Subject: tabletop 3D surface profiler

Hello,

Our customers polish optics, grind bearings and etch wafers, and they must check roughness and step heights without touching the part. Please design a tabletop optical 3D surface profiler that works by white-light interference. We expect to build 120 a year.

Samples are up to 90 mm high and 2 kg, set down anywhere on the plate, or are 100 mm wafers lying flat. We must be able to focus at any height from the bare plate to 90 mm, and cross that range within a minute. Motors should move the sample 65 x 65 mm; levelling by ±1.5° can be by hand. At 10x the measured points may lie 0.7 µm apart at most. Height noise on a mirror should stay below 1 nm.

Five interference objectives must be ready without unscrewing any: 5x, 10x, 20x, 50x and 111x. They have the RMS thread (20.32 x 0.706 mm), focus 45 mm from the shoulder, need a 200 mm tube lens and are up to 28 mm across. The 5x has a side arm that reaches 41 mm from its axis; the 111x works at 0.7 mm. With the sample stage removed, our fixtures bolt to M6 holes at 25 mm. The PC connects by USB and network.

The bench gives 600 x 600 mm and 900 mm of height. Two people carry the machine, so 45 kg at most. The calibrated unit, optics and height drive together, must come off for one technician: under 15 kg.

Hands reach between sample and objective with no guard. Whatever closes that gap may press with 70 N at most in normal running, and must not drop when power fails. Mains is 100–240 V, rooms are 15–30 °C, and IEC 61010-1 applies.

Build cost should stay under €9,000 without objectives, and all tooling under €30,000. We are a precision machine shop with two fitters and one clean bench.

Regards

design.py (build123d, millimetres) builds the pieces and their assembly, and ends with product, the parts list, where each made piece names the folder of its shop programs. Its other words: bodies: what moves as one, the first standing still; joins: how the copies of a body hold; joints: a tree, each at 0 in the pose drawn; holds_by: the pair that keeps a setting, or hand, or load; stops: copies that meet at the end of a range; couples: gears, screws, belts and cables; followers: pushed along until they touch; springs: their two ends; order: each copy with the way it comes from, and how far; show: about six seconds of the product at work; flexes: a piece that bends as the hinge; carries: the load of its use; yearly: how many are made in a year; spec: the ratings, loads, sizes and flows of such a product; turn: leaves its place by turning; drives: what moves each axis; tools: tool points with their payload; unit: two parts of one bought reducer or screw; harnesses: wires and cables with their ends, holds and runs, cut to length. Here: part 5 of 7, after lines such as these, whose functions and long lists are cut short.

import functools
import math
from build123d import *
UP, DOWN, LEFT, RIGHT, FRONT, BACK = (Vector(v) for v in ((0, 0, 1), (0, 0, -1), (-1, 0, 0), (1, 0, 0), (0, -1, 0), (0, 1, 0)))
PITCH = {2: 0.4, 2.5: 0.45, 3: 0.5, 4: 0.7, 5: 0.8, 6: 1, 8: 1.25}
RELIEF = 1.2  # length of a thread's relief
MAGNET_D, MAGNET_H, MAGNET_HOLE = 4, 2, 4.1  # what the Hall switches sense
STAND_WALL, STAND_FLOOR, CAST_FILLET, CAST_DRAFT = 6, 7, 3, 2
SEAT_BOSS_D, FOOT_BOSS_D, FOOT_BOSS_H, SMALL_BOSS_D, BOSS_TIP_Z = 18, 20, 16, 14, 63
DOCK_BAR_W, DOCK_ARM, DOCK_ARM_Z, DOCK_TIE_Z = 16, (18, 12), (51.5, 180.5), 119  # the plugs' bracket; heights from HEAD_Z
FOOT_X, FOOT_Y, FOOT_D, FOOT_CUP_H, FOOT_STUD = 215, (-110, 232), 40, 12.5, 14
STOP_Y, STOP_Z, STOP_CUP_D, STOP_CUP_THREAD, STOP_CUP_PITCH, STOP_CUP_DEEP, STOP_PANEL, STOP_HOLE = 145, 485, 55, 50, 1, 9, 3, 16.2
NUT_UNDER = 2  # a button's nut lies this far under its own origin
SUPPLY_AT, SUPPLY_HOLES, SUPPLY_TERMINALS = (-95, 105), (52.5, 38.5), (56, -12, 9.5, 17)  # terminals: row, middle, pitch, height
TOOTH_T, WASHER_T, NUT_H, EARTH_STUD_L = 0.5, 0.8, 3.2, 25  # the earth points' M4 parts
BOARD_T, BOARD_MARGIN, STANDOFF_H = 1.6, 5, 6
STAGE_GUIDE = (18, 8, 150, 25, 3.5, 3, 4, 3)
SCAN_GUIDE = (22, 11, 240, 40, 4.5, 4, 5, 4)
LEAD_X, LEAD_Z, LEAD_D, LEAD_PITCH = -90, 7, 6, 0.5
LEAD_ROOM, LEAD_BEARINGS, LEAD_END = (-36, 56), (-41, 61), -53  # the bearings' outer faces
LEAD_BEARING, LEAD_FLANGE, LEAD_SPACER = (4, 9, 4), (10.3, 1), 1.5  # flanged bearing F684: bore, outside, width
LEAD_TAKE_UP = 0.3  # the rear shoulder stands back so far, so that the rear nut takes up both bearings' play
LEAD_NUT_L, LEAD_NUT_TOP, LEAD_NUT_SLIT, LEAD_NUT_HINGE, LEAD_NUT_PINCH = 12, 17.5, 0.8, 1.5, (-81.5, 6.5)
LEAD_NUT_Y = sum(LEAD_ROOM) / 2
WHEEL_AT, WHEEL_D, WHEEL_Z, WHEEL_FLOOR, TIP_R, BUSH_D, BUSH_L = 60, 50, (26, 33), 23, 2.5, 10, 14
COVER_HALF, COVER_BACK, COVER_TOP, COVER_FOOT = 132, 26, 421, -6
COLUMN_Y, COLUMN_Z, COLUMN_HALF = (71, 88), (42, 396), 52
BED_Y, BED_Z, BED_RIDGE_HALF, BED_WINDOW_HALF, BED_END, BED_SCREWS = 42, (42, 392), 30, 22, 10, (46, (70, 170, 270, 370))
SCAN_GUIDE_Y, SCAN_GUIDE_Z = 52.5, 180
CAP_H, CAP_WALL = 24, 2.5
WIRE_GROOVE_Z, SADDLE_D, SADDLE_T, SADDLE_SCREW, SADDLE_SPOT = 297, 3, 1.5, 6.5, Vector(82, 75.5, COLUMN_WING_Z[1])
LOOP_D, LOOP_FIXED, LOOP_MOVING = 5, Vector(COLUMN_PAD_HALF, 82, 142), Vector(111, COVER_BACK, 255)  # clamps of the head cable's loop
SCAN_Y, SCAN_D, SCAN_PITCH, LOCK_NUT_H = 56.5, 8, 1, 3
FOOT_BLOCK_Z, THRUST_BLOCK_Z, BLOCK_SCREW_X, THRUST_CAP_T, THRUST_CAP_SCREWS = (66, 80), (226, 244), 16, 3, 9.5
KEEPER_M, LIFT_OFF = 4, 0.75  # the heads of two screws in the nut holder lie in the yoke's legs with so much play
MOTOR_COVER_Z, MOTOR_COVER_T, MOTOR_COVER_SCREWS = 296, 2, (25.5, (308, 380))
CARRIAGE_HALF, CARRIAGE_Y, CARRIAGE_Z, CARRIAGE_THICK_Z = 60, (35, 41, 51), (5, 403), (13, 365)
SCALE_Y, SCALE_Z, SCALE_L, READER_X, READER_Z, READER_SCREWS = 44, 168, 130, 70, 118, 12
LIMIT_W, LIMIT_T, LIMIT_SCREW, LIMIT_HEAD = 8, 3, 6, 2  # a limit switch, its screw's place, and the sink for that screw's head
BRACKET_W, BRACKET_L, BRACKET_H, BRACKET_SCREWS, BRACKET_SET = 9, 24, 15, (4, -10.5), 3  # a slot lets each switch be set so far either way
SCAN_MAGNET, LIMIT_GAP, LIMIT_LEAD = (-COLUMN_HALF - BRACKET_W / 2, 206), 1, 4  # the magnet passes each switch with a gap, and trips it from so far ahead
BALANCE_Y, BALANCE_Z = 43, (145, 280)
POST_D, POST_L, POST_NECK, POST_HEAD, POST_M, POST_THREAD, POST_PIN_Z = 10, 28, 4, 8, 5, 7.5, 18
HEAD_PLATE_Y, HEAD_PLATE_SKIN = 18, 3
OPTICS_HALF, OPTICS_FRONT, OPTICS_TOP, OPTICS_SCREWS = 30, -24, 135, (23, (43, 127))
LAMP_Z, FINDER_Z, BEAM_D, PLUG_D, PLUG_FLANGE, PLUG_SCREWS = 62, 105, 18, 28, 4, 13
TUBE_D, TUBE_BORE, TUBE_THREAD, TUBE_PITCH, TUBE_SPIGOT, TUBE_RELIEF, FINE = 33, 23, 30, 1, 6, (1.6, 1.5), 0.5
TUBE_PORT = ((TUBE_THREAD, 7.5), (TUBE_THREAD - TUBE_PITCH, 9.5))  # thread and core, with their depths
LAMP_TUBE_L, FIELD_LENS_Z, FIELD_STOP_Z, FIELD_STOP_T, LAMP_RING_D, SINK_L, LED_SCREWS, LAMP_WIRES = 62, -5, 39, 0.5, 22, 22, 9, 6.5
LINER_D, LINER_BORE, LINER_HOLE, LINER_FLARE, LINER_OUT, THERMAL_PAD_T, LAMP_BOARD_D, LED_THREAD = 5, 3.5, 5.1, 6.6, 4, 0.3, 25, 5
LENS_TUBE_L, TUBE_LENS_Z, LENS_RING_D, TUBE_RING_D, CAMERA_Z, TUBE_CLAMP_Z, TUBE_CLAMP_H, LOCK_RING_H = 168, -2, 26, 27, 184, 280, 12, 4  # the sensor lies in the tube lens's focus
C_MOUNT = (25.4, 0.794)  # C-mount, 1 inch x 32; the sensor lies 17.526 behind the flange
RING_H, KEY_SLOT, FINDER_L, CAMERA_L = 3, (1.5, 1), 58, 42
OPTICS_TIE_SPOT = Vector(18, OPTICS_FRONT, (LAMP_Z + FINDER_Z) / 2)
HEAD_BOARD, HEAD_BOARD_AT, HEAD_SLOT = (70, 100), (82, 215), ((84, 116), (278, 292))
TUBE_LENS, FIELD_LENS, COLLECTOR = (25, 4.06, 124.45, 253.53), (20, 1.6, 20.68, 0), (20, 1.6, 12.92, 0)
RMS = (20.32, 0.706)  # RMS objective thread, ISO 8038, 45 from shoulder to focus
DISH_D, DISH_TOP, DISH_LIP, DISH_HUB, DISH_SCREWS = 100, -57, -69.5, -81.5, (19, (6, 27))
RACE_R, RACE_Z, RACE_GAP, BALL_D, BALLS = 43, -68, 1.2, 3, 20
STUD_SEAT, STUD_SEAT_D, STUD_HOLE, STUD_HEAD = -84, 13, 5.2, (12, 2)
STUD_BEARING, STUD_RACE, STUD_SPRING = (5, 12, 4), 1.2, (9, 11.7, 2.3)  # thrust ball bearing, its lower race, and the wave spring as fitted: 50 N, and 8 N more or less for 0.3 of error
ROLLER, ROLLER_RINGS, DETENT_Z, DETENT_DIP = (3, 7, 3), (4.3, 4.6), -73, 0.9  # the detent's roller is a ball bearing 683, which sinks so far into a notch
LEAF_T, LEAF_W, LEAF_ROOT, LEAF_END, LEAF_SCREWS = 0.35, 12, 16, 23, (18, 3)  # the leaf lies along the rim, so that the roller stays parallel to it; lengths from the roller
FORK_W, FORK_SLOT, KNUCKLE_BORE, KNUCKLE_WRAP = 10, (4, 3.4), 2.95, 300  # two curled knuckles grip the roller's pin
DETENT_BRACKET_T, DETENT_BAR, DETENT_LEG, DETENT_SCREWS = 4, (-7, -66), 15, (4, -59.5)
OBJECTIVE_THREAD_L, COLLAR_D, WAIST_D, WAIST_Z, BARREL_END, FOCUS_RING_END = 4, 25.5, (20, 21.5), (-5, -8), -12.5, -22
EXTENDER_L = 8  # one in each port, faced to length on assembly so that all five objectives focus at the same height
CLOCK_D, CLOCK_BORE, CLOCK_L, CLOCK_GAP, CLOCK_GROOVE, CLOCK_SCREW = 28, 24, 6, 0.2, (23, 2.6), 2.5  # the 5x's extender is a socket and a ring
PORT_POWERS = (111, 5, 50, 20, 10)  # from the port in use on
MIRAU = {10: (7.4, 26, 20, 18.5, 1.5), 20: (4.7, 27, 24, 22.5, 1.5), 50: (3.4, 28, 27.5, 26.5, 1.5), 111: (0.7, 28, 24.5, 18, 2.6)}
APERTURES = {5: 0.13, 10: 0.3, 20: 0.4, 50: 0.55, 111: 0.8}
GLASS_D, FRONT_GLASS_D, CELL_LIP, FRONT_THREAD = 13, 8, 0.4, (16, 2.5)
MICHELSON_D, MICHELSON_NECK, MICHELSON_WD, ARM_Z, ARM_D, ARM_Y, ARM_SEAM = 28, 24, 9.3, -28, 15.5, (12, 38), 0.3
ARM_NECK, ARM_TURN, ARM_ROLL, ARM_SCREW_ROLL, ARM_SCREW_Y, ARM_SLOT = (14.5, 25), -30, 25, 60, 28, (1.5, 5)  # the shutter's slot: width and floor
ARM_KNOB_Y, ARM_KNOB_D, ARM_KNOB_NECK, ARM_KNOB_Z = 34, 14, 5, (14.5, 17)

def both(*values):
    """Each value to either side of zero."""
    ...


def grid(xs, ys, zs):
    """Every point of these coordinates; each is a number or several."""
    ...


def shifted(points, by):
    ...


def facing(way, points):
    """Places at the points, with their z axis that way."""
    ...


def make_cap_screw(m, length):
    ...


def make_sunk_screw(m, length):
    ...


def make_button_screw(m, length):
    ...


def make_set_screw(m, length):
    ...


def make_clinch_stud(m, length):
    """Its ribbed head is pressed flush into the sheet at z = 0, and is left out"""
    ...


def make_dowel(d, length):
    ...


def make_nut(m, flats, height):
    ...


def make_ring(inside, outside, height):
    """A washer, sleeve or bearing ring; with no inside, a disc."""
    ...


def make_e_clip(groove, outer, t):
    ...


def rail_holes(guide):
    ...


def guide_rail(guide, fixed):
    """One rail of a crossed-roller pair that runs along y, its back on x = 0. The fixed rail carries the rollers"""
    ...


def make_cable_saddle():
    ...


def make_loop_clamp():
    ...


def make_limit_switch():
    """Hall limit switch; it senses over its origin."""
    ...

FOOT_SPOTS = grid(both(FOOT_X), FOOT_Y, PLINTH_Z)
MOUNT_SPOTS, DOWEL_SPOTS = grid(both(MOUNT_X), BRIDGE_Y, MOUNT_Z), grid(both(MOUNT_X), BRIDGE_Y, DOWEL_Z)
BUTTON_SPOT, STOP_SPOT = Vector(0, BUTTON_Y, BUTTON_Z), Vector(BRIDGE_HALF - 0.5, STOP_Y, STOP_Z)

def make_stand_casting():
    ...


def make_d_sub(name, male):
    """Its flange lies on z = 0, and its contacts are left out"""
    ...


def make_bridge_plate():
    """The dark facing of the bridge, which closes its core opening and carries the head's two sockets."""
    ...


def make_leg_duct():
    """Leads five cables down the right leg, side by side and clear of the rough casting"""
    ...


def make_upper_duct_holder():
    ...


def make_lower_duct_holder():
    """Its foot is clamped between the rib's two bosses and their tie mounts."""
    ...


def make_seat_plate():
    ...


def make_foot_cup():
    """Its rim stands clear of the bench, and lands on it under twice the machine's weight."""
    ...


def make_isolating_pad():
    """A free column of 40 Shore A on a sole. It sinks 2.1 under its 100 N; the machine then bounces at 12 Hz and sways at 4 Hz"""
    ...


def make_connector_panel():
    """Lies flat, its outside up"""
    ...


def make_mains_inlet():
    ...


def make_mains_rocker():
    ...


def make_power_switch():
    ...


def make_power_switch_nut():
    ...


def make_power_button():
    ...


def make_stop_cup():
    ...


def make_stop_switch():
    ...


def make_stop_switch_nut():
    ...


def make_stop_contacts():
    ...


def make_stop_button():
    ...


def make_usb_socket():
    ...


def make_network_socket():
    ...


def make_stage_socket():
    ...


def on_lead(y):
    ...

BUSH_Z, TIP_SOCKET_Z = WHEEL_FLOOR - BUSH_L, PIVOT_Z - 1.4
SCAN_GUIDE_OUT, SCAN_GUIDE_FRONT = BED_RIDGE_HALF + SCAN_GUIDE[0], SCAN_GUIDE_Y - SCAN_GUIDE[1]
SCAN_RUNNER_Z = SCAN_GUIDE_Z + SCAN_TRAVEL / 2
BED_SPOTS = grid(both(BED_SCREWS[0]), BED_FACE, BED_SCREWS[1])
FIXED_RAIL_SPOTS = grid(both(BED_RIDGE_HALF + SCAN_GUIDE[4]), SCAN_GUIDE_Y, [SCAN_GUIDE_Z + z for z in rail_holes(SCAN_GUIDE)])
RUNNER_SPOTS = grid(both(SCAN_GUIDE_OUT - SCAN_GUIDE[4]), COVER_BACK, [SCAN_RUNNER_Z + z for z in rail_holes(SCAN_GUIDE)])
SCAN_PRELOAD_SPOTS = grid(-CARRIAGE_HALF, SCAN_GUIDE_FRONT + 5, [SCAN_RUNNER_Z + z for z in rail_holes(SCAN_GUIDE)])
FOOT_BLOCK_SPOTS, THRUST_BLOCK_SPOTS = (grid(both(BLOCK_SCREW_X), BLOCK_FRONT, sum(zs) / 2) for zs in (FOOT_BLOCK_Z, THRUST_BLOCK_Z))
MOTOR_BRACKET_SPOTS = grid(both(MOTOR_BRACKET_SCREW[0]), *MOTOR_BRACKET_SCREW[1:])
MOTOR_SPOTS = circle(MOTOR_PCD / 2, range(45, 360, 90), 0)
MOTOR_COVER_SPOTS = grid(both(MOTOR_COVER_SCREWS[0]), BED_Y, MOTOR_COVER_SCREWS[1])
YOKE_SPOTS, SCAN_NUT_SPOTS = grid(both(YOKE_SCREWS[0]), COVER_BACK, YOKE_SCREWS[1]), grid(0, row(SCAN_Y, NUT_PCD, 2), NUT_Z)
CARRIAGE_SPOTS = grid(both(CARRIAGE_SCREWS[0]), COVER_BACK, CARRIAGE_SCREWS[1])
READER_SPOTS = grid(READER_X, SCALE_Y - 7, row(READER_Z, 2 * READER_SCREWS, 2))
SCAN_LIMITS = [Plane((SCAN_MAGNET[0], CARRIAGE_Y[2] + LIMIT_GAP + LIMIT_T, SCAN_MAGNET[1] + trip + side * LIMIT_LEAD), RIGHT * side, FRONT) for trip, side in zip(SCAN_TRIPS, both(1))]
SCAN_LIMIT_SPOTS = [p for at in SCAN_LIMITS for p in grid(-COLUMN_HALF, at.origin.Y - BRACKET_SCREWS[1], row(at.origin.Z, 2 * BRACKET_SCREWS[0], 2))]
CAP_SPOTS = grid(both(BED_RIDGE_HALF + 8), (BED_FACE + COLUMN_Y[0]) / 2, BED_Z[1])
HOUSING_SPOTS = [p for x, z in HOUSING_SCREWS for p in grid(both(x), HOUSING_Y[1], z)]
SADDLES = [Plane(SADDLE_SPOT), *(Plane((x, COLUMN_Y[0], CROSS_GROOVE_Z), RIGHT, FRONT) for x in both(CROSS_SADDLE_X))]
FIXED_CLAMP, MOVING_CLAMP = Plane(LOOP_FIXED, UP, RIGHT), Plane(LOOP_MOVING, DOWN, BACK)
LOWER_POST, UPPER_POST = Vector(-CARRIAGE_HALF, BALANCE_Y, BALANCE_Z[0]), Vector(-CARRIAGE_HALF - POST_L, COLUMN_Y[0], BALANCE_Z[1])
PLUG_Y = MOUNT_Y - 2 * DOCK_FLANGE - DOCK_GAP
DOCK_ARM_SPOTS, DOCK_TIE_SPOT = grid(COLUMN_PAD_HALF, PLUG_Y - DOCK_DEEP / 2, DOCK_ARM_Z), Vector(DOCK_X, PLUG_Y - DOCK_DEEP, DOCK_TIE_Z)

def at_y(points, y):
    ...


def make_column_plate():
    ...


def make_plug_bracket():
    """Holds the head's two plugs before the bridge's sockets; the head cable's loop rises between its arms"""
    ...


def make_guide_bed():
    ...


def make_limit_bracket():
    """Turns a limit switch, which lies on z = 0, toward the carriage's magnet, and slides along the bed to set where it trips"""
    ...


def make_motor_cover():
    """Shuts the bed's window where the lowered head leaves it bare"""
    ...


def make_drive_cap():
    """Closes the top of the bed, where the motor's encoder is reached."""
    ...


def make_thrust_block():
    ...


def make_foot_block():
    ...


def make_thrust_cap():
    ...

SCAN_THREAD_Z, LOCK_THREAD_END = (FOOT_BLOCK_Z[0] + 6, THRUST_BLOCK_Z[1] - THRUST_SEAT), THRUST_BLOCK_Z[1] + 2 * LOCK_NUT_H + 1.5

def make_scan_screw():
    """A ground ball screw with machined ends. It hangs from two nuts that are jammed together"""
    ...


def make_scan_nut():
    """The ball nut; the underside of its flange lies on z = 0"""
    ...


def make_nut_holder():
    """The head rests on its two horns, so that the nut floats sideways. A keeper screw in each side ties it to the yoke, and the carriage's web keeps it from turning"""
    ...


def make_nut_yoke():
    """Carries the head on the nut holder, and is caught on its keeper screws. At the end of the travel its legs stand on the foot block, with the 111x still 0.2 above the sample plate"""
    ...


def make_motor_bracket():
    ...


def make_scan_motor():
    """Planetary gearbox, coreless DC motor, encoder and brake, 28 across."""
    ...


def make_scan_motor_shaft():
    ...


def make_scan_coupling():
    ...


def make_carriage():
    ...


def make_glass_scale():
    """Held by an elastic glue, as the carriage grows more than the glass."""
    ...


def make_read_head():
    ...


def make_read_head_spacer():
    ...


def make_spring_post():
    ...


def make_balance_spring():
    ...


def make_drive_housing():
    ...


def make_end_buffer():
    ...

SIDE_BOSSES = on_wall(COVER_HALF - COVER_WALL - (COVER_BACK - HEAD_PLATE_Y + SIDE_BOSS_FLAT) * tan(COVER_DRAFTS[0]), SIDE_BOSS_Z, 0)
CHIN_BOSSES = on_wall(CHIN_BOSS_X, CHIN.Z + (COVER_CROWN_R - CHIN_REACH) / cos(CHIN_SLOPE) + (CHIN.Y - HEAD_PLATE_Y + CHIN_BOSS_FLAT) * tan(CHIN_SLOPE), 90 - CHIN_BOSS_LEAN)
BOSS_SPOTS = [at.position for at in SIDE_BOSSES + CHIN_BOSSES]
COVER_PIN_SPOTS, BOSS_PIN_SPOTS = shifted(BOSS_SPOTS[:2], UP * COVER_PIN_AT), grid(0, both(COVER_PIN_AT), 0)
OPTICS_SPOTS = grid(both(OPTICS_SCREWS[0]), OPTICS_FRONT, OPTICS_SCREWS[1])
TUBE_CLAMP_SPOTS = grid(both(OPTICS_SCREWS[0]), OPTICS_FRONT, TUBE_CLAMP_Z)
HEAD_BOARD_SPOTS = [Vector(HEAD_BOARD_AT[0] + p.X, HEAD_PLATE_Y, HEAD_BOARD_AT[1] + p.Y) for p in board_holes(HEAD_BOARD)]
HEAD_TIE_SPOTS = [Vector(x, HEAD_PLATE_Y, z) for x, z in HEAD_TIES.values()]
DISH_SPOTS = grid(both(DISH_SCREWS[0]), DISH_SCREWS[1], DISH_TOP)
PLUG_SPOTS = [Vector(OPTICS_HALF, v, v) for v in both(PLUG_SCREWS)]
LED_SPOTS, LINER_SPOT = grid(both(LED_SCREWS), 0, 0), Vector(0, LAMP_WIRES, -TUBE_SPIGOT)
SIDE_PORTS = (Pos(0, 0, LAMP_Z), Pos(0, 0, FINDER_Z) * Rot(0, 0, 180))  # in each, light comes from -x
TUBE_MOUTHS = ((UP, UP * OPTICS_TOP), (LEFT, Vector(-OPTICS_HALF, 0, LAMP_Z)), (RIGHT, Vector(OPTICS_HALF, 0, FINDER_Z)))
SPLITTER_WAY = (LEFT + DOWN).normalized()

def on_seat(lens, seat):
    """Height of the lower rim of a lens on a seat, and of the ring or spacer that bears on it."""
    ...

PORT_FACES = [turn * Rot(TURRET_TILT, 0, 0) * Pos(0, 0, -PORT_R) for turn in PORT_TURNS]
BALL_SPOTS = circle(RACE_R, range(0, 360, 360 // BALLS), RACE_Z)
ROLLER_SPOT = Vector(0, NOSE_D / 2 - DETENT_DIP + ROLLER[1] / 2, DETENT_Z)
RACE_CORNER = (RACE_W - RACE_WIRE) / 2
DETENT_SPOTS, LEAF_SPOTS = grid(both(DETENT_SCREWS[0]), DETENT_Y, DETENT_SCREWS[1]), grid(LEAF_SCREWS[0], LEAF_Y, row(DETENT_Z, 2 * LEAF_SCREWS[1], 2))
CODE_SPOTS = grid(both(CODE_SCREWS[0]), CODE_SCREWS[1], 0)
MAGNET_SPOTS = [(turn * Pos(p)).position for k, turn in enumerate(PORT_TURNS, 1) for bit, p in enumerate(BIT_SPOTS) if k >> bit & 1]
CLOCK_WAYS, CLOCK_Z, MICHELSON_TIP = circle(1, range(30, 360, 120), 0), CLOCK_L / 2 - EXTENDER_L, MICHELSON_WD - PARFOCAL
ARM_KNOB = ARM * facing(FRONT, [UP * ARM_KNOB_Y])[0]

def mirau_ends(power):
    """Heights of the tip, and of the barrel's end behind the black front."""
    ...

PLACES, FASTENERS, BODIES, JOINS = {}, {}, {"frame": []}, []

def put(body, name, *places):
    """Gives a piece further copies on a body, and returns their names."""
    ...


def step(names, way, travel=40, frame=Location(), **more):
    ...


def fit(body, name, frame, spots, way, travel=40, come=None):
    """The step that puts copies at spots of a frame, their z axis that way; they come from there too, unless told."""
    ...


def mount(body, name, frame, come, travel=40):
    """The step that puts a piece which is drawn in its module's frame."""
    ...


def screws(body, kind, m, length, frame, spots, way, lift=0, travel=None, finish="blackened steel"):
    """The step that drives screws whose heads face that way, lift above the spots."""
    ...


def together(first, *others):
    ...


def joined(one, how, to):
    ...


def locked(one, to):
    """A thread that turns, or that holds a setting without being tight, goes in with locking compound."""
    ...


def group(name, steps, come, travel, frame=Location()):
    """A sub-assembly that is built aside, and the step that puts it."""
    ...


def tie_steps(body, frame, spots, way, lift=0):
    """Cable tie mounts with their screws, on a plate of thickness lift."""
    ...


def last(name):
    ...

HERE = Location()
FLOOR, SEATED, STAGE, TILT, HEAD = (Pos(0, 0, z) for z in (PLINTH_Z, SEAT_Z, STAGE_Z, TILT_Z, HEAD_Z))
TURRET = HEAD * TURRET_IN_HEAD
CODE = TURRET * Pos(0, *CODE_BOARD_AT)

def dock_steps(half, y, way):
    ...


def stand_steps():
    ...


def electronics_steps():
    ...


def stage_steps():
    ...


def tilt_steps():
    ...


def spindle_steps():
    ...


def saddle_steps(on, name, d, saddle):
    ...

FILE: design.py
def drive_steps():
    on = "frame"
    sides = [HEAD * Pos(0, SCAN_GUIDE_Y, 0) * Rot(90, 0, 0) * Rot(0, 0, turn) for turn in (0, 180)]
    return [
        *group("scan drive", [
            mount(on, "Column plate", HEAD, FRONT),
            mount(on, "Guide bed", HEAD, FRONT),
            screws(on, "Cap", 4, 20, HEAD, BED_SPOTS, FRONT, -5),
            *group("spindle", spindle_steps(), FRONT, 50),
            screws(on, "Cap", 4, 30, HEAD, FOOT_BLOCK_SPOTS + THRUST_BLOCK_SPOTS, FRONT, -5.5),
            screws(on, "Cap", 3, 25, HEAD, MOTOR_BRACKET_SPOTS, FRONT),
            mount(on, "Motor cover", HEAD, FRONT),
            screws(on, "Sunk", 3, 8, HEAD, MOTOR_COVER_SPOTS, FRONT, MOTOR_COVER_T),
            *(together(mount(on, "Scan guide", Pos(0, 0, SCAN_GUIDE_Z) * side * Pos(BED_RIDGE_HALF, 0, 0), UP), mount("head", "Scan runner", Pos(0, 0, SCAN_RUNNER_Z) * side * Pos(SCAN_GUIDE_OUT, 0, 0) * Rot(0, 0, 180), UP)) for side in sides),
            screws(on, "Cap", 4, 16, HEAD, FIXED_RAIL_SPOTS, FRONT, SCAN_GUIDE[1] - 4.1),
            *(step(put(on, name, *(HEAD * at.location for at in SCAN_LIMITS)), LEFT) for name in ("Limit bracket", "Limit switch")),
            screws(on, "Cap", 2, 5, HEAD, [at.from_local_coords(BACK * LIMIT_SCREW) for at in SCAN_LIMITS], FRONT, LIMIT_T - LIMIT_HEAD),
            fit(on, "Washer M3", HEAD, shifted(SCAN_LIMIT_SPOTS, LEFT * BRACKET_W), LEFT),
            screws(on, "Cap", 3, 14, HEAD, SCAN_LIMIT_SPOTS, LEFT, BRACKET_W + 0.5),
            *group("carriage", [
                mount("head", "Carriage", HEAD, FRONT),
                joined(fit("head", "Magnet", HEAD, [Vector(SCAN_MAGNET[0], CARRIAGE_Y[2] - MAGNET_H, SCAN_MAGNET[1])], BACK), "glue", "Carriage-1"),
                joined(mount("head", "Glass scale", HEAD * Pos(CARRIAGE_HALF, SCALE_Y, SCALE_Z), RIGHT), "glue", "Carriage-1"),
            ], FRONT, 40),
            *(screws("head", "Cap", m, 16, HEAD, spots, FRONT, -6) for spots, m in ((RUNNER_SPOTS, 5), (YOKE_SPOTS, 4))),
            locked(screws("head", "Set", 4, 8, HEAD, SCAN_PRELOAD_SPOTS, LEFT), "Carriage-1"),
            mount(on, "Read head spacer", HEAD * Pos(READER_X, SCALE_Y + 7, READER_Z), FRONT, 60),
            mount(on, "Read head", HEAD * Pos(READER_X, SCALE_Y - 7, READER_Z), FRONT),
            screws(on, "Cap", 3, 40, HEAD, READER_SPOTS, FRONT),
            *(one for saddle in SADDLES for one in saddle_steps(on, "Cable saddle", SADDLE_D, saddle)),
            *saddle_steps(on, "Loop clamp", LOOP_D, FIXED_CLAMP),
            *group("plugs", [mount(on, "Plug bracket", HEAD, RIGHT), *dock_steps("plug", PLUG_Y, BACK), *tie_steps(on, HEAD, [DOCK_TIE_SPOT], FRONT)], RIGHT, 40),
            screws(on, "Cap", 3, 25, HEAD, DOCK_ARM_SPOTS, RIGHT, DOCK_ARM[0]),
            fit("head", "Spring post", HEAD, [LOWER_POST], LEFT),
            fit(on, "Spring post", HEAD, [UPPER_POST], FRONT),
            {"put": put(on, "Balance spring", HEAD * Pos(UPPER_POST.X, BALANCE_Y, BALANCE_Z[0] - POST_NECK / 2) * Rot(0, 0, 90)), "in_place": "opened"},
            mount(on, "Drive cap", HEAD, UP),
            screws(on, "Cap", 3, 25, HEAD, CAP_SPOTS, UP, CAP_H - 4),
            mount(on, "Drive housing", HEAD, BACK, 90),
            screws(on, "Sunk", 3, 8, HEAD, HOUSING_SPOTS, BACK),
        ], FRONT, 60),
        screws(on, "Cap", 8, 35, HERE, at_y(MOUNT_SPOTS, COLUMN_Y[0]), FRONT, -8.5, 100),
    ]


def turret_steps():
    on = "head"

    def race(body, way):
        return together(*(fit(body, f"{name} race wire", TURRET, [UP * RACE_Z + way * RACE_CORNER], way, come=-way) for name in ("Inner", "Outer")))

    return [
        mount(on, "Throat plate", TURRET, DOWN),
        *group("dish", [mount(on, "Code board", CODE, UP), mount(on, "Turret dish", TURRET, DOWN), screws(on, "Cap", 2, 5, CODE, CODE_SPOTS, UP, BOARD_T)], DOWN, 40, TURRET),
        screws(on, "Cap", 4, 16, TURRET, DISH_SPOTS, DOWN, 8),
        race(on, UP),
        mount(on, "Ball cage", TURRET * Pos(0, 0, RACE_Z - 0.4), DOWN),
        fit(on, "Turret ball", TURRET, BALL_SPOTS, DOWN),
        *group("nosepiece", [mount("turret", "Nosepiece", TURRET, DOWN), race("turret", DOWN), joined(fit("turret", "Magnet", TURRET, MAGNET_SPOTS, UP), "glue", "Nosepiece-1")], DOWN, 40, TURRET),
        together(fit("turret", "Stud bearing", TURRET, [UP * STUD_SEAT], DOWN), fit(on, "Stud bearing race", TURRET, [UP * (STUD_SEAT - STUD_BEARING[2])], UP)),
        fit(on, "Wave spring", TURRET, [UP * (STUD_SEAT - STUD_BEARING[2])], DOWN),
        locked(mount(on, "Turret stud", TURRET * Pos(0, 0, DISH_HUB), DOWN), "Turret dish-1"),
        *group("detent", [
            mount(on, "Detent leaf", TURRET, BACK),
            together(*(fit(body, name, TURRET, [ROLLER_SPOT + DOWN * ROLLER[2] / 2], UP, 20, LEFT) for body, name in (("detent", "Detent roller inner"), ("detent roller", "Detent roller")))),
            joined(joined(fit("detent", "Detent pin", TURRET, [ROLLER_SPOT + DOWN * FORK_W / 2], UP, 20), "clamp", "Detent leaf-1"), "press", "Detent roller inner-1"),
            mount(on, "Detent bracket", TURRET, FRONT),
            locked(screws(on, "Cap", 2, 4, TURRET, LEAF_SPOTS, BACK, LEAF_T), "Detent bracket-1"),
        ], BACK, 20, TURRET),
        screws(on, "Cap", 2, 8, TURRET, DETENT_SPOTS, BACK, DETENT_BRACKET_T),
    ]

def optics_steps():
    on, tube = "head", HEAD * Pos(0, 0, OPTICS_TOP)
    lamp, finder = (HEAD * port * facing(LEFT, [LEFT * OPTICS_HALF])[0] for port in SIDE_PORTS)
    stack = (("Field lens", FIELD_LENS_Z), ("Lamp spacer", on_seat(FIELD_LENS, FIELD_LENS_Z)[1]), ("Field stop", FIELD_STOP_Z), ("Collector lens", FIELD_STOP_Z + FIELD_STOP_T), ("Lamp ring", on_seat(COLLECTOR, FIELD_STOP_Z + FIELD_STOP_T)[1]))
    sink = lamp * Pos(0, 0, LAMP_TUBE_L)
    steps = [mount(on, "Optics block", HEAD, FRONT), *tie_steps(on, HEAD, [OPTICS_TIE_SPOT], FRONT), *turret_steps()]
    for glass, port in zip(("Beam splitter", "Dichroic mirror"), (HEAD * port for port in SIDE_PORTS)):
        steps += group(glass.lower(), [mount(on, "Splitter holder", port, RIGHT), joined(fit(on, glass, port, [-SPLITTER_WAY], SPLITTER_WAY), "glue", last("Splitter holder"))], RIGHT, 60, port)
        steps += [screws(on, "Cap", 3, 10, port, PLUG_SPOTS, RIGHT, PLUG_FLANGE)]
    return [
        *steps,
        *group("illuminator", [
            mount(on, "Lamp tube", lamp, UP),
            *(fit(on, name, lamp, [UP * z], UP, 80) for name, z in stack),
            *group("lamp", [
                *(fit(on, name, sink, [DOWN * (TUBE_SPIGOT + THERMAL_PAD_T)], way) for name, way in (("Lamp board", DOWN), ("Thermal pad", UP))),
                *group("sink", [mount(on, "Heat sink", sink, UP), joined(fit(on, "Wire liner", sink, [LINER_SPOT], UP), "stake", "Heat sink-1")], UP, 40, sink),
                screws(on, "Cap", 2, 6, sink, LED_SPOTS, DOWN, TUBE_SPIGOT + THERMAL_PAD_T + BOARD_T),
            ], UP, 30, lamp),
        ], UP, 30, lamp),
        mount(on, "Focus finder", finder, UP),
        joined(fit(on, "Laser filter", tube, [DOWN * TUBE_PORT[1][1]], UP), "glue", "Optics block-1"),
        *group("lens tube", [
            mount(on, "Lens tube", tube, UP),
            fit(on, "Tube lens", tube, [UP * on_seat(TUBE_LENS, TUBE_LENS_Z)[0]], UP, come=DOWN),
            fit(on, "Tube lens ring", tube, [UP * TUBE_LENS_Z], DOWN),
        ], UP, 30),
        mount(on, "Tube clamp", HEAD, UP),
        *group("camera mount", [fit(on, "Camera adapter", tube, [UP * CAMERA_Z], UP), fit(on, "Camera lock ring", tube, [UP * LENS_TUBE_L], UP, come=DOWN)], UP, 30),
        fit(on, "Camera", tube, [UP * CAMERA_Z], UP),
    ]


def head_steps():
    on = "head"
    return [
        *group("head plate", [
            mount(on, "Head plate", HEAD, FRONT),
            joined(fit(on, "Cover pin", HEAD, at_y(COVER_PIN_SPOTS, COVER_BACK), FRONT), "press", "Head plate-1"),
            *saddle_steps(on, "Loop clamp", LOOP_D, MOVING_CLAMP),
            *tie_steps(on, HEAD, HEAD_TIE_SPOTS, FRONT),
        ], FRONT, 40),
        screws(on, "Sunk", 5, 16, HEAD, at_y(CARRIAGE_SPOTS, HEAD_PLATE_Y), FRONT),
        *group("optics", optics_steps(), FRONT, 80),
        screws(on, "Cap", 4, 45, HEAD, OPTICS_SPOTS + TUBE_CLAMP_SPOTS, FRONT, -4.5),
        screws(on, "Set", 4, 6, HEAD, [UP * TUBE_CLAMP_Z], FRONT, TUBE_D / 2 + 6),
        fit(on, "Standoff", HEAD, HEAD_BOARD_SPOTS, FRONT),
        fit(on, "Head board", HEAD, [Vector(HEAD_BOARD_AT[0], HEAD_PLATE_Y - STANDOFF_H, HEAD_BOARD_AT[1])], FRONT),
        screws(on, "Cap", 3, 5, HEAD, HEAD_BOARD_SPOTS, FRONT, STANDOFF_H + BOARD_T),
        *group("cover", [
            mount(on, "Head cover", HEAD, FRONT),
            *(joined(step(put(on, name, *(HEAD * at for at in places)), BACK, 50), "glue", "Head cover-1") for name, places in (("Side boss", SIDE_BOSSES), ("Chin boss", CHIN_BOSSES))),
            together(*(joined(fit(on, "Insert M4", HEAD, [spot], BACK), "press", lug) for spot, lug in zip(BOSS_SPOTS, ("Side boss-1", "Side boss-2", "Chin boss-1", "Chin boss-2")))),
            joined(mount(on, "Nameplate", HEAD, FRONT), "glue", "Head cover-1"),
        ], FRONT, 140),
        screws(on, "Sunk", 4, 16, HEAD, at_y(BOSS_SPOTS, COVER_BACK), BACK),
    ]


def objective(at, power, *others):
    """The step that puts a bought objective: its barrel, its glass, and its other parts at their places."""
    return together(*(mount("turret", name, place, DOWN, 20) for name, place in ((f"Objective {power}x", at), (f"Objective glass {power}x", at), *others)))


def mirau_steps(port, power):
    shoulder = port * Pos(0, 0, -EXTENDER_L)
    return [mount("turret", "Parfocal extender", port, DOWN), objective(shoulder, power, (f"Objective front {power}x", shoulder))]


def michelson_steps(port):
    on, shoulder = "turret", port * Pos(0, 0, -EXTENDER_L) * Rot(0, 0, ARM_TURN)
    return [
        mount(on, "Clocking socket", port, DOWN),
        *group("objective 5x", [objective(shoulder, 5, ("Arm knob", shoulder * ARM_KNOB)), mount(on, "Clocking ring", port, UP)], DOWN, 20, port),
        *(screws(on, "Set", CLOCK_SCREW, 3, port, [UP * CLOCK_Z], way, CLOCK_GROOVE[0] / 2 + 3, 8, "stainless steel") for way in CLOCK_WAYS),
    ]


def objective_steps():
    return [one for face, power in zip(PORT_FACES, PORT_POWERS) for one in (mirau_steps(TURRET * face, power) if power in MIRAU else michelson_steps(TURRET * face))]


ORDER = [*stand_steps(), *drive_steps(), *head_steps(), *electronics_steps(), *stage_steps(), *tilt_steps(), *objective_steps()]


def copies(name, piece):
    return [place * piece for place in PLACES[name]]


# ---------------------------------------------------------------- materials and threads


def thread(male, d, pitch, start, way, length):
    return {"male": male, "d": d, "pitch": pitch, "from": list(start), "to": list(start + way * length)}


def outside(d, pitch, z0, z1):
    return thread(True, d, pitch, UP * z0, UP, z1 - z0)


def inside(d, pitch, z0, z1):
    return thread(False, d, pitch, UP * z0, UP, z1 - z0)


def made(material, finish, *threads, **more):
    return {"material": material, "finish": finish, **({"threads": list(threads)} if threads else {}), **more}


def bought(name, material, finish, grams, *threads, **more):
    return {"bought": name, "grams": grams, **made(material, finish, *threads, **more)}


ALU, BRASS, BRONZE, STAINLESS = "aluminium 6061-T6", "brass C360", "bronze CuSn12", "stainless steel 303"
LIGHT_GREY, BLUE, DARK_GREY, BLACK = "#e2e2e2 paint", "#3a4969 paint", "#5e5e5e paint", "#444444 anodised"
POWER_SWITCH = "panel push button 22 mm, latching, flush, 5 A, lit 24 V"
STOP_SWITCH = "emergency stop button 16 mm, 30 mm head, twist release, 2 NC"
MAINS_INLET = "IEC appliance inlet with switch and fuse, C14, 10 A, snap-in, 1.5 mm"
MAINS_FILTER = "mains filter 250 V 3 A, chassis mount, 6.3 tabs"
STAGE_PLUG = "circular plug M12 A, 17 pins, angled, moulded, 30 V, 1.5 A"
STAGE_MOTOR = "NEMA 11 stepper motor 28 x 51, double shaft 5, through bolts, 0.12 N m, 0.67 A"
SCAN_MOTOR = "planetary gear motor 28 mm, coreless, 24 V 6 W, 46:1, 120 rpm, 0.35 N m, encoder 512 lines, holding brake"
BALL_SCREW = "ground ball screw and nut 8 x 1, accuracy C3, thread 160 long, ends machined, with wipers, greased for life"
STUD_BEARING_BOUGHT = "miniature thrust ball bearing F5-12M, 5 x 12 x 4"
OBJECTIVES = {p: f"{'Mirau' if p in MIRAU else 'Michelson'} interference objective lens {p}x, NA {na}, RMS, for a tube lens of 200" for p, na in APERTURES.items()}
LEAD_BEARINGS_BOUGHT = "flanged ball bearing F684ZZ, 4 x 9 x 4"
STAGE_GUIDES, SCAN_GUIDES = "crossed-roller linear guide size 3, 150 long", "crossed-roller linear guide size 4, 240 long"
RMS_THREAD, TUBE_SPIGOT_THREAD = outside(*RMS, RELIEF, OBJECTIVE_THREAD_L), outside(TUBE_THREAD, TUBE_PITCH, -TUBE_RELIEF[0], -TUBE_SPIGOT)

MADE = {
    "Stand casting": made("aluminium A356", LIGHT_GREY, thread(False, STOP_CUP_THREAD, STOP_CUP_PITCH, STOP_SPOT, LEFT, STAND_WALL - 0.5), *(thread(False, 8, PITCH[8], p, UP, FOOT_BOSS_H) for p in FOOT_SPOTS)),
    "Bridge plate": made("aluminium 5083", "#707070 paint"),
    "Seat plate": made(ALU, "aluminium"),
    "Floor plate": made("aluminium 5052-H32", BLACK),
    "Foot cup": made(ALU, BLACK, outside(8, PITCH[8], 2.5, FOOT_STUD)),
    "Isolating pad": made("rubber NR", "black rubber"),
    "Connector panel": made("stainless steel 304", "stainless steel"),
    "Stop cup": made(ALU, "yellow paint", outside(STOP_CUP_THREAD, STOP_CUP_PITCH, -2, -STOP_CUP_DEEP - STOP_PANEL)),
    **{f"{name} board": made("FR4", "green") for name in ("Controller", "Driver", "Junction", "Limit", "Head", "Lamp", "Code")},
    **{name: made(ALU, BLACK) for name in ("Adapter plate", "Stage base", "Cross slide", "Stage table", "Screw housing", "Rear screw housing", "Stage knob", "Junction box", "Tilt base", "Sample plate")},
    **{name: made("aluminium 5052-H32", BLACK) for name in ("Housing lid", "Rear housing lid")},
    "Stage screw": made(STAINLESS, "stainless steel", outside(LEAD_D, LEAD_PITCH, LEAD_ROOM[0], LEAD_ROOM[1] - LEAD_TAKE_UP), *(outside(4, PITCH[4], face + side * LEAD_SPACER, face + side * 4.3) for face, side in zip(LEAD_BEARINGS, both(1)))),
    "Stage nut": made(BRONZE, "bronze", thread(False, LEAD_D, LEAD_PITCH, on_lead(LEAD_NUT_Y - LEAD_NUT_L / 2), BACK, LEAD_NUT_L)),
    "Tilt wheel": made(STAINLESS, "stainless steel", outside(LEAD_D, LEAD_PITCH, BUSH_Z, WHEEL_Z[0] - 1.2)),
    "Tilt bush": made(BRONZE, "bronze", inside(LEAD_D, LEAD_PITCH, 0, BUSH_L)),
    **{name: made("stainless steel 440C", "ground steel") for name in ("Vee seat", "Flat seat")},
    "Column plate": made(ALU, BLACK, thread(False, POST_M, PITCH[POST_M], UPPER_POST, BACK, 9)),
    "Carriage": made(ALU, BLACK, thread(False, POST_M, PITCH[POST_M], LOWER_POST, RIGHT, 8)),
    **{name: made(ALU, BLACK) for name in ("Guide bed", "Drive cap", "Thrust block", "Foot block", "Thrust cap", "Motor bracket", "Read head spacer")},
    "End buffer": made("rubber PU", "black rubber"),
    "Spring post": made(STAINLESS, "stainless steel", outside(POST_M, PITCH[POST_M], -RELIEF, -POST_THREAD)),
    "Drive housing": made("ABS", DARK_GREY),
    "Head cover": made("ABS", BLUE),
    **{name: made("ABS", "black plastic") for name in ("Side boss", "Chin boss")},
    "Nameplate": made("aluminium 5052-H32", DARK_GREY),
    **{name: made(ALU, BLACK) for name in ("Head plate", "Splitter holder", "Lamp spacer", "Tube clamp")},
    "Optics block": made(ALU, BLACK, *(thread(False, TUBE_THREAD, TUBE_PITCH, mouth, -way, TUBE_PORT[0][1]) for way, mouth in TUBE_MOUTHS)),
    "Lamp tube": made(ALU, BLACK, TUBE_SPIGOT_THREAD, inside(TUBE_THREAD, TUBE_PITCH, LAMP_TUBE_L - 8, LAMP_TUBE_L), inside(LAMP_RING_D, FINE, FIELD_STOP_Z + 3, LAMP_TUBE_L - 11)),
    "Field stop": made("stainless steel 304", "blackened steel"),
    "Lamp ring": made(ALU, BLACK, outside(LAMP_RING_D, FINE, 0, RING_H)),
    "Heat sink": made(ALU, BLACK, TUBE_SPIGOT_THREAD),
    "Lens tube": made(ALU, BLACK, TUBE_SPIGOT_THREAD, inside(LENS_RING_D, FINE, -TUBE_SPIGOT, TUBE_LENS_Z), inside(TUBE_RING_D, FINE, LENS_TUBE_L - 13, LENS_TUBE_L)),
    "Tube lens ring": made(ALU, BLACK, outside(LENS_RING_D, FINE, 0, RING_H)),
    "Camera adapter": made(ALU, BLACK, outside(TUBE_RING_D, FINE, LENS_TUBE_L - CAMERA_Z - 10, -9 - RELIEF), outside(*C_MOUNT, RELIEF, 4)),
    "Camera lock ring": made(ALU, BLACK, inside(TUBE_RING_D, FINE, 0, 4)),
    "Turret dish": made("aluminium 7075-T6", BLACK, inside(4, PITCH[4], DISH_HUB, DISH_HUB + 9)),
    "Nosepiece": made(BRASS, "chrome", *(thread(False, *RMS, port.origin, port.z_dir, 7) for port in map(Plane, PORT_FACES))),
    "Ball cage": made("brass C260", "brass"),
    "Turret stud": made(STAINLESS, "stainless steel", outside(4, PITCH[4], RELIEF, 8)),
    "Detent leaf": made("stainless spring steel 301", "stainless steel", flexible=True),
    "Detent bracket": made("aluminium 5052-H32", BLACK),
    "Parfocal extender": made(BRASS, "chrome", RMS_THREAD, inside(*RMS, -EXTENDER_L, OBJECTIVE_THREAD_L + 0.8 - EXTENDER_L)),
    **{f"{name} race wire": made("bearing steel 100Cr6", "ground steel") for name in ("Inner", "Outer")},
    "Throat plate": made("aluminium 5052-H32", "aluminium"),
    "Motor cover": made("aluminium 5052-H32", BLACK),
    "Leg duct": made("PVC", "grey plastic"),
    **{f"{name} duct holder": made("PA12", "white plastic") for name in ("Upper", "Lower")},
    "Wire liner": made("PTFE", "white plastic", set=True),
    "Thermal pad": made("silicone", "grey rubber"),
    **{name: made(ALU, BLACK) for name in ("Limit bracket", "Nut holder", "Nut yoke", "Plug bracket")},
    "Nut shim": made("stainless steel 304", "stainless steel"),
    "Clocking socket": made(BRASS, "chrome", RMS_THREAD),
    "Clocking ring": made(STAINLESS, "stainless steel", inside(*RMS, -EXTENDER_L, CLOCK_L - EXTENDER_L)),
}

BOUGHT = {
    "Insert M4": {"bought": "INSERT M4x8", "material": "brass"},
    "Magnet": {"bought": f"MAGNET {MAGNET_D}x{MAGNET_H}", "material": "NdFeB"},
    **{name: {"bought": size, "material": "steel"} for name, size in {
        "Nut M4": "ISO4032 M4", "Washer M4": "ISO7089 M4", "Thin nut M4": "ISO4035 M4", "Lock nut M6": "ISO4035 M6x0.75",
        "Dowel 8x24": "ISO2338 8x24", "Stop pin": "ISO2338 6x24", "Spring pin": "ISO2338 2.5x16", "Pivot ball": "BALL 10", "Turret ball": "BALL 3",
        "E-clip 5": "DIN6799 5", "Cover pin": "ISO2338 4x24", "Washer M3": "ISO7089 M3", "Panel earth stud": "STUD M4x8",
        "Tip ball": "BALL 5", "Earth stud": f"STUD M4x{EARTH_STUD_L}", "Earth screw": "ISO7380 M4x8", "Bearing 626 inner": "BEARING 626", "Bearing 626 outer": "BEARING 626",
        "Detent roller": "BEARING 683", "Detent roller inner": "BEARING 683", "Detent pin": "ISO2338 3x10"}.items()},
    "Standoff": bought("male-female hexagon standoff M3 x 6 + 6, 5.5 across flats, brass", "brass", "brass", 1.4, outside(3, PITCH[3], -0.75, -6), inside(3, PITCH[3], STANDOFF_H, 1.5)),
    "Power switch": bought(POWER_SWITCH, "stainless steel 304", "stainless steel", 29, outside(22, 1, 0, -16)),
    "Power button": bought(POWER_SWITCH, "stainless steel 304", "stainless steel", 5),
    "Power switch nut": bought(POWER_SWITCH, "brass", "nickel", 5, inside(22, 1, -NUT_UNDER, -NUT_UNDER - 3)),
    "Stop switch": bought(STOP_SWITCH, "PA6", "black plastic", 5, outside(16, 1, -9.5, -0.5)),
    "Stop button": bought(STOP_SWITCH, "PA6", "red plastic", 6),
    "Stop switch nut": bought(STOP_SWITCH, "PA6", "grey plastic", 1.5, inside(16, 1, -NUT_UNDER - 4, -NUT_UNDER)),
    "Stop contacts": bought(STOP_SWITCH, "PA6", "grey plastic", 5),
    "Mains inlet": bought(MAINS_INLET, "PA6", "black plastic", 26),
    "Mains rocker": bought(MAINS_INLET, "PC", "red plastic", 1.5),
    "Mains filter": bought(MAINS_FILTER, "steel", "zinc steel", 68),
    "Filter terminals": bought(MAINS_FILTER, "PBT", "black plastic", 1),
    "Power supply": bought("enclosed power supply 24 V 108 W, 4.5 A, 129 x 97 x 30", "aluminium", "aluminium", 340, *(thread(False, 3, PITCH[3], p, UP, 2.5) for p in grid(both(SUPPLY_HOLES[0]), both(SUPPLY_HOLES[1]), 0))),
    "USB socket": bought("USB type B panel feed-through socket M22", "PA6", "black plastic", 14, outside(22, 1, 0, -10)),
    "Network socket": bought("RJ45 Cat6 panel feed-through socket M22", "PA6", "black plastic", 14, outside(22, 1, 0, -10)),
    "Data socket nut": bought("panel nut M22 x 1", "brass", "nickel", 5, inside(22, 1, 0, 3)),
    "Stage socket": bought("circular connector M12 A, 17 pins, panel, front mount, 30 V, 1.5 A", "brass", "nickel", 20, outside(16, 1.5, 0, -10), inside(12, 1, 3, -6)),
    "Stage socket nut": bought("panel nut M16 x 1.5", "brass", "nickel", 3, inside(16, 1.5, 0, 3)),
    "Stage plug": bought(STAGE_PLUG, "TPU", "black plastic", 7),
    "Stage plug nut": bought(STAGE_PLUG, "brass", "nickel", 10, outside(12, 1, 0, -8)),
    **{f"{name} {half}": bought(f"D-sub {half} connector, {pins} pins, solder cups, float mount, 3 A", "steel", "nickel", grams) for name, pins, grams in (("Data", 9, 6), ("Control", 44, 14)) for half in ("socket", "plug")},
    "Lead bearing outer": bought(LEAD_BEARINGS_BOUGHT, "bearing steel", "steel", 0.8),
    "Lead bearing inner": bought(LEAD_BEARINGS_BOUGHT, "bearing steel", "steel", 0.3),
    "Bearing spacer": bought("inner ring spacer 4 x 5.5 x 1.5", "stainless steel 304", "stainless steel", 0.13),
    "Board spacer": bought("spacer sleeve 2.2 x 4 x 2, nylon", "PA6", "white plastic", 0.02),
    "Tooth washer": bought("toothed lock washer DIN 6798 A M4", "spring steel", "zinc steel", 0.15),
    "Tooth washer M3": bought("toothed lock washer DIN 6798 A M3", "spring steel", "zinc steel", 0.06),
    "Tie mount": bought("cable tie mount 15 x 10 x 6, one screw M3", "PA6", "white plastic", 0.6),
    "Drag screw": bought("set screw with nylon tip M3 x 5, socket 1.5", "steel", "blackened steel", 0.15, outside(3, PITCH[3], 0.75, 5)),
    "Cable saddle": bought("cable saddle clamp 3 mm, one screw M3", "PA6", "black plastic", 0.5),
    "Loop clamp": bought("cable saddle clamp 5 mm, one screw M3", "PA6", "black plastic", 0.7),
    "Cable sleeve": bought("cable bend relief sleeve 5.5, hole 8", "rubber", "black rubber", 1),
    "Limit switch": bought("Hall limit switch 14 x 8 x 3, 5 V 10 mA, with leads", "PBT", "black plastic", 1),
    "Stage guide": bought(STAGE_GUIDES, "bearing steel", "blackened steel", 72),
    "Stage runner": bought(STAGE_GUIDES, "bearing steel", "blackened steel", 72, *(thread(False, STAGE_GUIDE[6], PITCH[STAGE_GUIDE[6]], p, UP, STAGE_GUIDE[1]) for p in grid(STAGE_GUIDE[4], rail_holes(STAGE_GUIDE), 0))),
    "Scan guide": bought(SCAN_GUIDES, "bearing steel", "ground steel", 200),
    "Scan runner": bought(SCAN_GUIDES, "bearing steel", "ground steel", 195, *(thread(False, SCAN_GUIDE[6], PITCH[SCAN_GUIDE[6]], p, UP, SCAN_GUIDE[1]) for p in grid(SCAN_GUIDE[4], rail_holes(SCAN_GUIDE), 0))),
    "Stage motor": bought(STAGE_MOTOR, "laminated steel", "#444444 paint", 185),
    "Stage motor shaft": bought(STAGE_MOTOR, STAINLESS, "blackened steel", 12),
    "Stage coupling": bought("bellows coupling 0.3 N m, 12 x 16, clamp hubs bored 5 and 3", "aluminium", "aluminium", 4),
    "Scan motor": bought(SCAN_MOTOR, "steel", "steel", 200, *(thread(False, 3, PITCH[3], p, DOWN, 5) for p in MOTOR_SPOTS)),
    "Scan motor shaft": bought(SCAN_MOTOR, "steel C45", "steel", 5),
    "Scan screw": bought(BALL_SCREW, "bearing steel", "ground steel", 68, outside(6, 0.75, THRUST_BLOCK_Z[1] - 1, LOCK_THREAD_END)),
    "Scan nut": bought(BALL_SCREW, "bearing steel", "ground steel", 18),
    "Scan coupling": bought("bellows coupling 1 N m, 19 x 24, clamp hubs bored 5 and 6", "aluminium", "aluminium", 14),
    "Glass scale": bought("glass scale 130 x 12 x 2, 20 micron grating", "glass", "clear", 8),
    "Read head": bought("optical read head 36 x 14 x 14, 5 V 0.5 W, 1 Vpp", "aluminium", "black paint", 15),
    "Balance spring": bought("extension spring 1.2 x 14, free length 95, 0.17 N/mm, 8 N initial tension", "spring steel", "steel", 22, flexible=True),
    "Tilt spring": bought("extension spring with hooks 1.2 x 8, free length 23, 6.4 N/mm, 15 N initial tension", "spring steel", "steel", 2.5, flexible=True),
    "Spring eye": bought("spring anchor eye M4 x 6", "stainless steel 304", "blackened steel", 1, outside(4, PITCH[4], 0, 6)),
    "Stud bearing": bought(STUD_BEARING_BOUGHT, "bearing steel", "steel", 1.3),
    "Stud bearing race": bought(STUD_BEARING_BOUGHT, "bearing steel", "steel", 0.7),
    "Wave spring": bought("crest-to-crest wave spring for a bore of 12, free length 4.3, 25 N/mm", "spring steel", "stainless steel", 0.4),
    "Camera": bought("monochrome camera 29 x 29, 5.86 micron pixels, C-mount, 12 V 3 W", "aluminium", "black paint", 80, inside(*C_MOUNT, 0, 6)),
    "Focus finder": bought("laser focus sensor 33 x 58, 785 nm class 1, with enable input, 5 V 1 W", "aluminium", "black paint", 90, TUBE_SPIGOT_THREAD),
    "Tube lens": bought("achromatic doublet 25 mm, f 200 mm, coated 400-700 nm", "glass", "clear", 6),
    "Field lens": bought("singlet lens 20 mm, plano-convex, f 40 mm, glass", "glass", "clear", 2.3),
    "Collector lens": bought("singlet lens 20 mm, plano-convex, f 25 mm, glass", "glass", "clear", 3.3),
    "Beam splitter": bought("plate beam splitter 25 x 1, coated", "glass", "clear", 1.2),
    "Dichroic mirror": bought("dichroic plate beam splitter 25 x 1, reflects 785 nm, passes 400-700 nm", "glass", "clear", 1.2),
    "Laser filter": bought("infrared blocking filter glass 25 x 2, passes 400-700 nm, OD 6 at 785 nm", "glass", "clear", 2.4),
    "Objective 5x": bought(OBJECTIVES[5], "brass", "chrome", 135, RMS_THREAD, thread(False, ARM_KNOB_NECK, FINE, Plane(ARM_KNOB).from_local_coords(UP * ARM_D / 4), Plane(ARM_KNOB).z_dir, ARM_D / 4)),
    **{f"Objective {p}x": bought(OBJECTIVES[p], "brass", "chrome", 105, RMS_THREAD, thread(False, FRONT_THREAD[0], FINE, UP * mirau_ends(p)[1], UP, FRONT_THREAD[1])) for p in MIRAU},
    **{f"Objective glass {p}x": bought(name, "glass", "clear", 10) for p, name in OBJECTIVES.items()},
    **{f"Objective front {p}x": bought(OBJECTIVES[p], "aluminium", BLACK, 1.5, thread(True, FRONT_THREAD[0], FINE, UP * mirau_ends(p)[1], UP, FRONT_THREAD[1])) for p in MIRAU},
    "Arm knob": bought(OBJECTIVES[5], STAINLESS, "stainless steel", 4, outside(ARM_KNOB_NECK, FINE, ARM_D / 4, ARM_D / 2)),
}

if __name__ == "__main__":
    assembly = Compound(children=[
        *copies("Stand casting", make_stand_casting()),  # Stand casting
        *copies("Foot cup", make_foot_cup()),  # Foot cup
        *copies("Isolating pad", make_isolating_pad()),  # Isolating pad
        *copies("Power switch", make_power_switch()),  # Power switch
        *copies("Power button", make_power_button()),  # Power button
        *copies("Power switch nut", make_power_switch_nut()),  # Power switch nut
        *copies("Stop cup", make_stop_cup()),  # Stop cup
        *copies("Stop switch", make_stop_switch()),  # Stop switch
        *copies("Stop button", make_stop_button()),  # Stop button
        *copies("Stop switch nut", make_stop_switch_nut()),  # Stop switch nut
        *copies("Stop contacts", make_stop_contacts()),  # Stop contacts
        *copies("Connector panel", make_connector_panel()),  # Connector panel
        *copies("Panel earth stud", make_clinch_stud(4, 8)),  # Panel earth stud
        *copies("Mains inlet", make_mains_inlet()),  # Mains inlet
        *copies("Mains rocker", make_mains_rocker()),  # Mains rocker
        *copies("USB socket", make_usb_socket()),  # USB socket
        *copies("Network socket", make_network_socket()),  # Network socket
        *copies("Stage socket", make_stage_socket()),  # Stage socket
        *copies("Data socket nut", make_nut(22, 25, 3)),  # Data socket nut
        *copies("Stage socket nut", make_nut(16, 19, 3)),  # Stage socket nut
        *copies("Button screw M3x8", make_button_screw(3, 8)),  # Button screw M3x8
        *copies("Seat plate", make_seat_plate()),  # Seat plate
        *copies("Cap screw M5x16", make_cap_screw(5, 16)),  # Cap screw M5x16
        *copies("Dowel 8x24", make_dowel(8, 24)),  # Dowel 8x24
        *copies("Bridge plate", make_bridge_plate()),  # Bridge plate
        *copies("Data socket", make_d_sub("Data", False)),  # Data socket
        *copies("Control socket", make_d_sub("Control", False)),  # Control socket
        *copies("Sunk screw M4x12", make_sunk_screw(4, 12)),  # Sunk screw M4x12
        *copies("Leg duct", make_leg_duct()),  # Leg duct
        *copies("Upper duct holder", make_upper_duct_holder()),  # Upper duct holder
        *copies("Lower duct holder", make_lower_duct_holder()),  # Lower duct holder
        *copies("Sunk screw M4x30", make_sunk_screw(4, 30)),  # Sunk screw M4x30
        *copies("Button screw M3x12", make_button_screw(3, 12)),  # Button screw M3x12
        *copies("Column plate", make_column_plate()),  # Column plate
        *copies("Guide bed", make_guide_bed()),  # Guide bed
        *copies("Cap screw M4x20", make_cap_screw(4, 20)),  # Cap screw M4x20
        *copies("Scan screw", make_scan_screw()),  # Scan screw
        *copies("Scan nut", make_scan_nut()),  # Scan nut
        *copies("Nut holder", make_nut_holder()),  # Nut holder
        *copies("Nut yoke", make_nut_yoke()),  # Nut yoke
        *copies("Cap screw M4x6", make_cap_screw(KEEPER_M, 6)),  # Cap screw M4x6
        *copies("Thrust block", make_thrust_block()),  # Thrust block
        *copies("End buffer", make_end_buffer()),  # End buffer
        *copies("Bearing 626 outer", make_ring(10.7, 19, 6)),  # Bearing 626 outer
        *copies("Bearing 626 inner", make_ring(6, 10.2, 6)),  # Bearing 626 inner
        *copies("Lock nut M6", make_nut(6, 10, LOCK_NUT_H)),  # Lock nut M6
        *copies("Thrust cap", make_thrust_cap()),  # Thrust cap
        *copies("Cap screw M2.5x8", make_cap_screw(2.5, 8)),  # Cap screw M2.5x8
        *copies("Foot block", make_foot_block()),  # Foot block
        *copies("E-clip 5", make_e_clip(5, 11, 0.7)),  # E-clip 5
        *copies("Scan coupling", make_scan_coupling()),  # Scan coupling
        *copies("Motor bracket", make_motor_bracket()),  # Motor bracket
        *copies("Scan motor", make_scan_motor()),  # Scan motor
        *copies("Scan motor shaft", make_scan_motor_shaft()),  # Scan motor shaft
        *copies("Sunk screw M3x8", make_sunk_screw(3, 8)),  # Sunk screw M3x8
        *copies("Cap screw M4x30", make_cap_screw(4, 30)),  # Cap screw M4x30
        *copies("Cap screw M3x25", make_cap_screw(3, 25)),  # Cap screw M3x25
        *copies("Motor cover", make_motor_cover()),  # Motor cover
        *copies("Scan guide", guide_rail(SCAN_GUIDE, True)),  # Scan guide
        *copies("Scan runner", guide_rail(SCAN_GUIDE, False)),  # Scan runner
        *copies("Cap screw M4x16", make_cap_screw(4, 16)),  # Cap screw M4x16
        *copies("Limit bracket", make_limit_bracket()),  # Limit bracket
        *copies("Limit switch", make_limit_switch()),  # Limit switch
        *copies("Washer M3", make_ring(3.2, 7, 0.5)),  # Washer M3
        *copies("Cap screw M3x14", make_cap_screw(3, 14)),  # Cap screw M3x14
        *copies("Cap screw M2x6", make_cap_screw(2, 6)),  # Cap screw M2x6
        *copies("Cap screw M2x8", make_cap_screw(2, 8)),  # Cap screw M2x8
        *copies("Carriage", make_carriage()),  # Carriage
        *copies("Magnet", make_ring(0, MAGNET_D, MAGNET_H)),  # Magnet
        *copies("Glass scale", make_glass_scale()),  # Glass scale
        *copies("Set screw M4x8", make_set_screw(4, 8)),  # Set screw M4x8
        *copies("Read head spacer", make_read_head_spacer()),  # Read head spacer
        *copies("Read head", make_read_head()),  # Read head
        *copies("Cap screw M3x40", make_cap_screw(3, 40)),  # Cap screw M3x40
        *copies("Spring post", make_spring_post()),  # Spring post
        *copies("Balance spring", make_balance_spring()),  # Balance spring
        *copies("Cable saddle", make_cable_saddle()),  # Cable saddle
        *copies("Loop clamp", make_loop_clamp()),  # Loop clamp
        *copies("Plug bracket", make_plug_bracket()),  # Plug bracket
        *copies("Data plug", make_d_sub("Data", True)),  # Data plug
        *copies("Control plug", make_d_sub("Control", True)),  # Control plug
        *copies("Cap screw M3x12", make_cap_screw(3, 12)),  # Cap screw M3x12
        *copies("Cap screw M3x10", make_cap_screw(3, 10)),  # Cap screw M3x10
        *copies("Drive cap", make_drive_cap()),  # Drive cap
        *copies("Drive housing", make_drive_housing()),  # Drive housing
        *copies("Cap screw M8x35", make_cap_screw(8, 35)),  # Cap screw M8x35
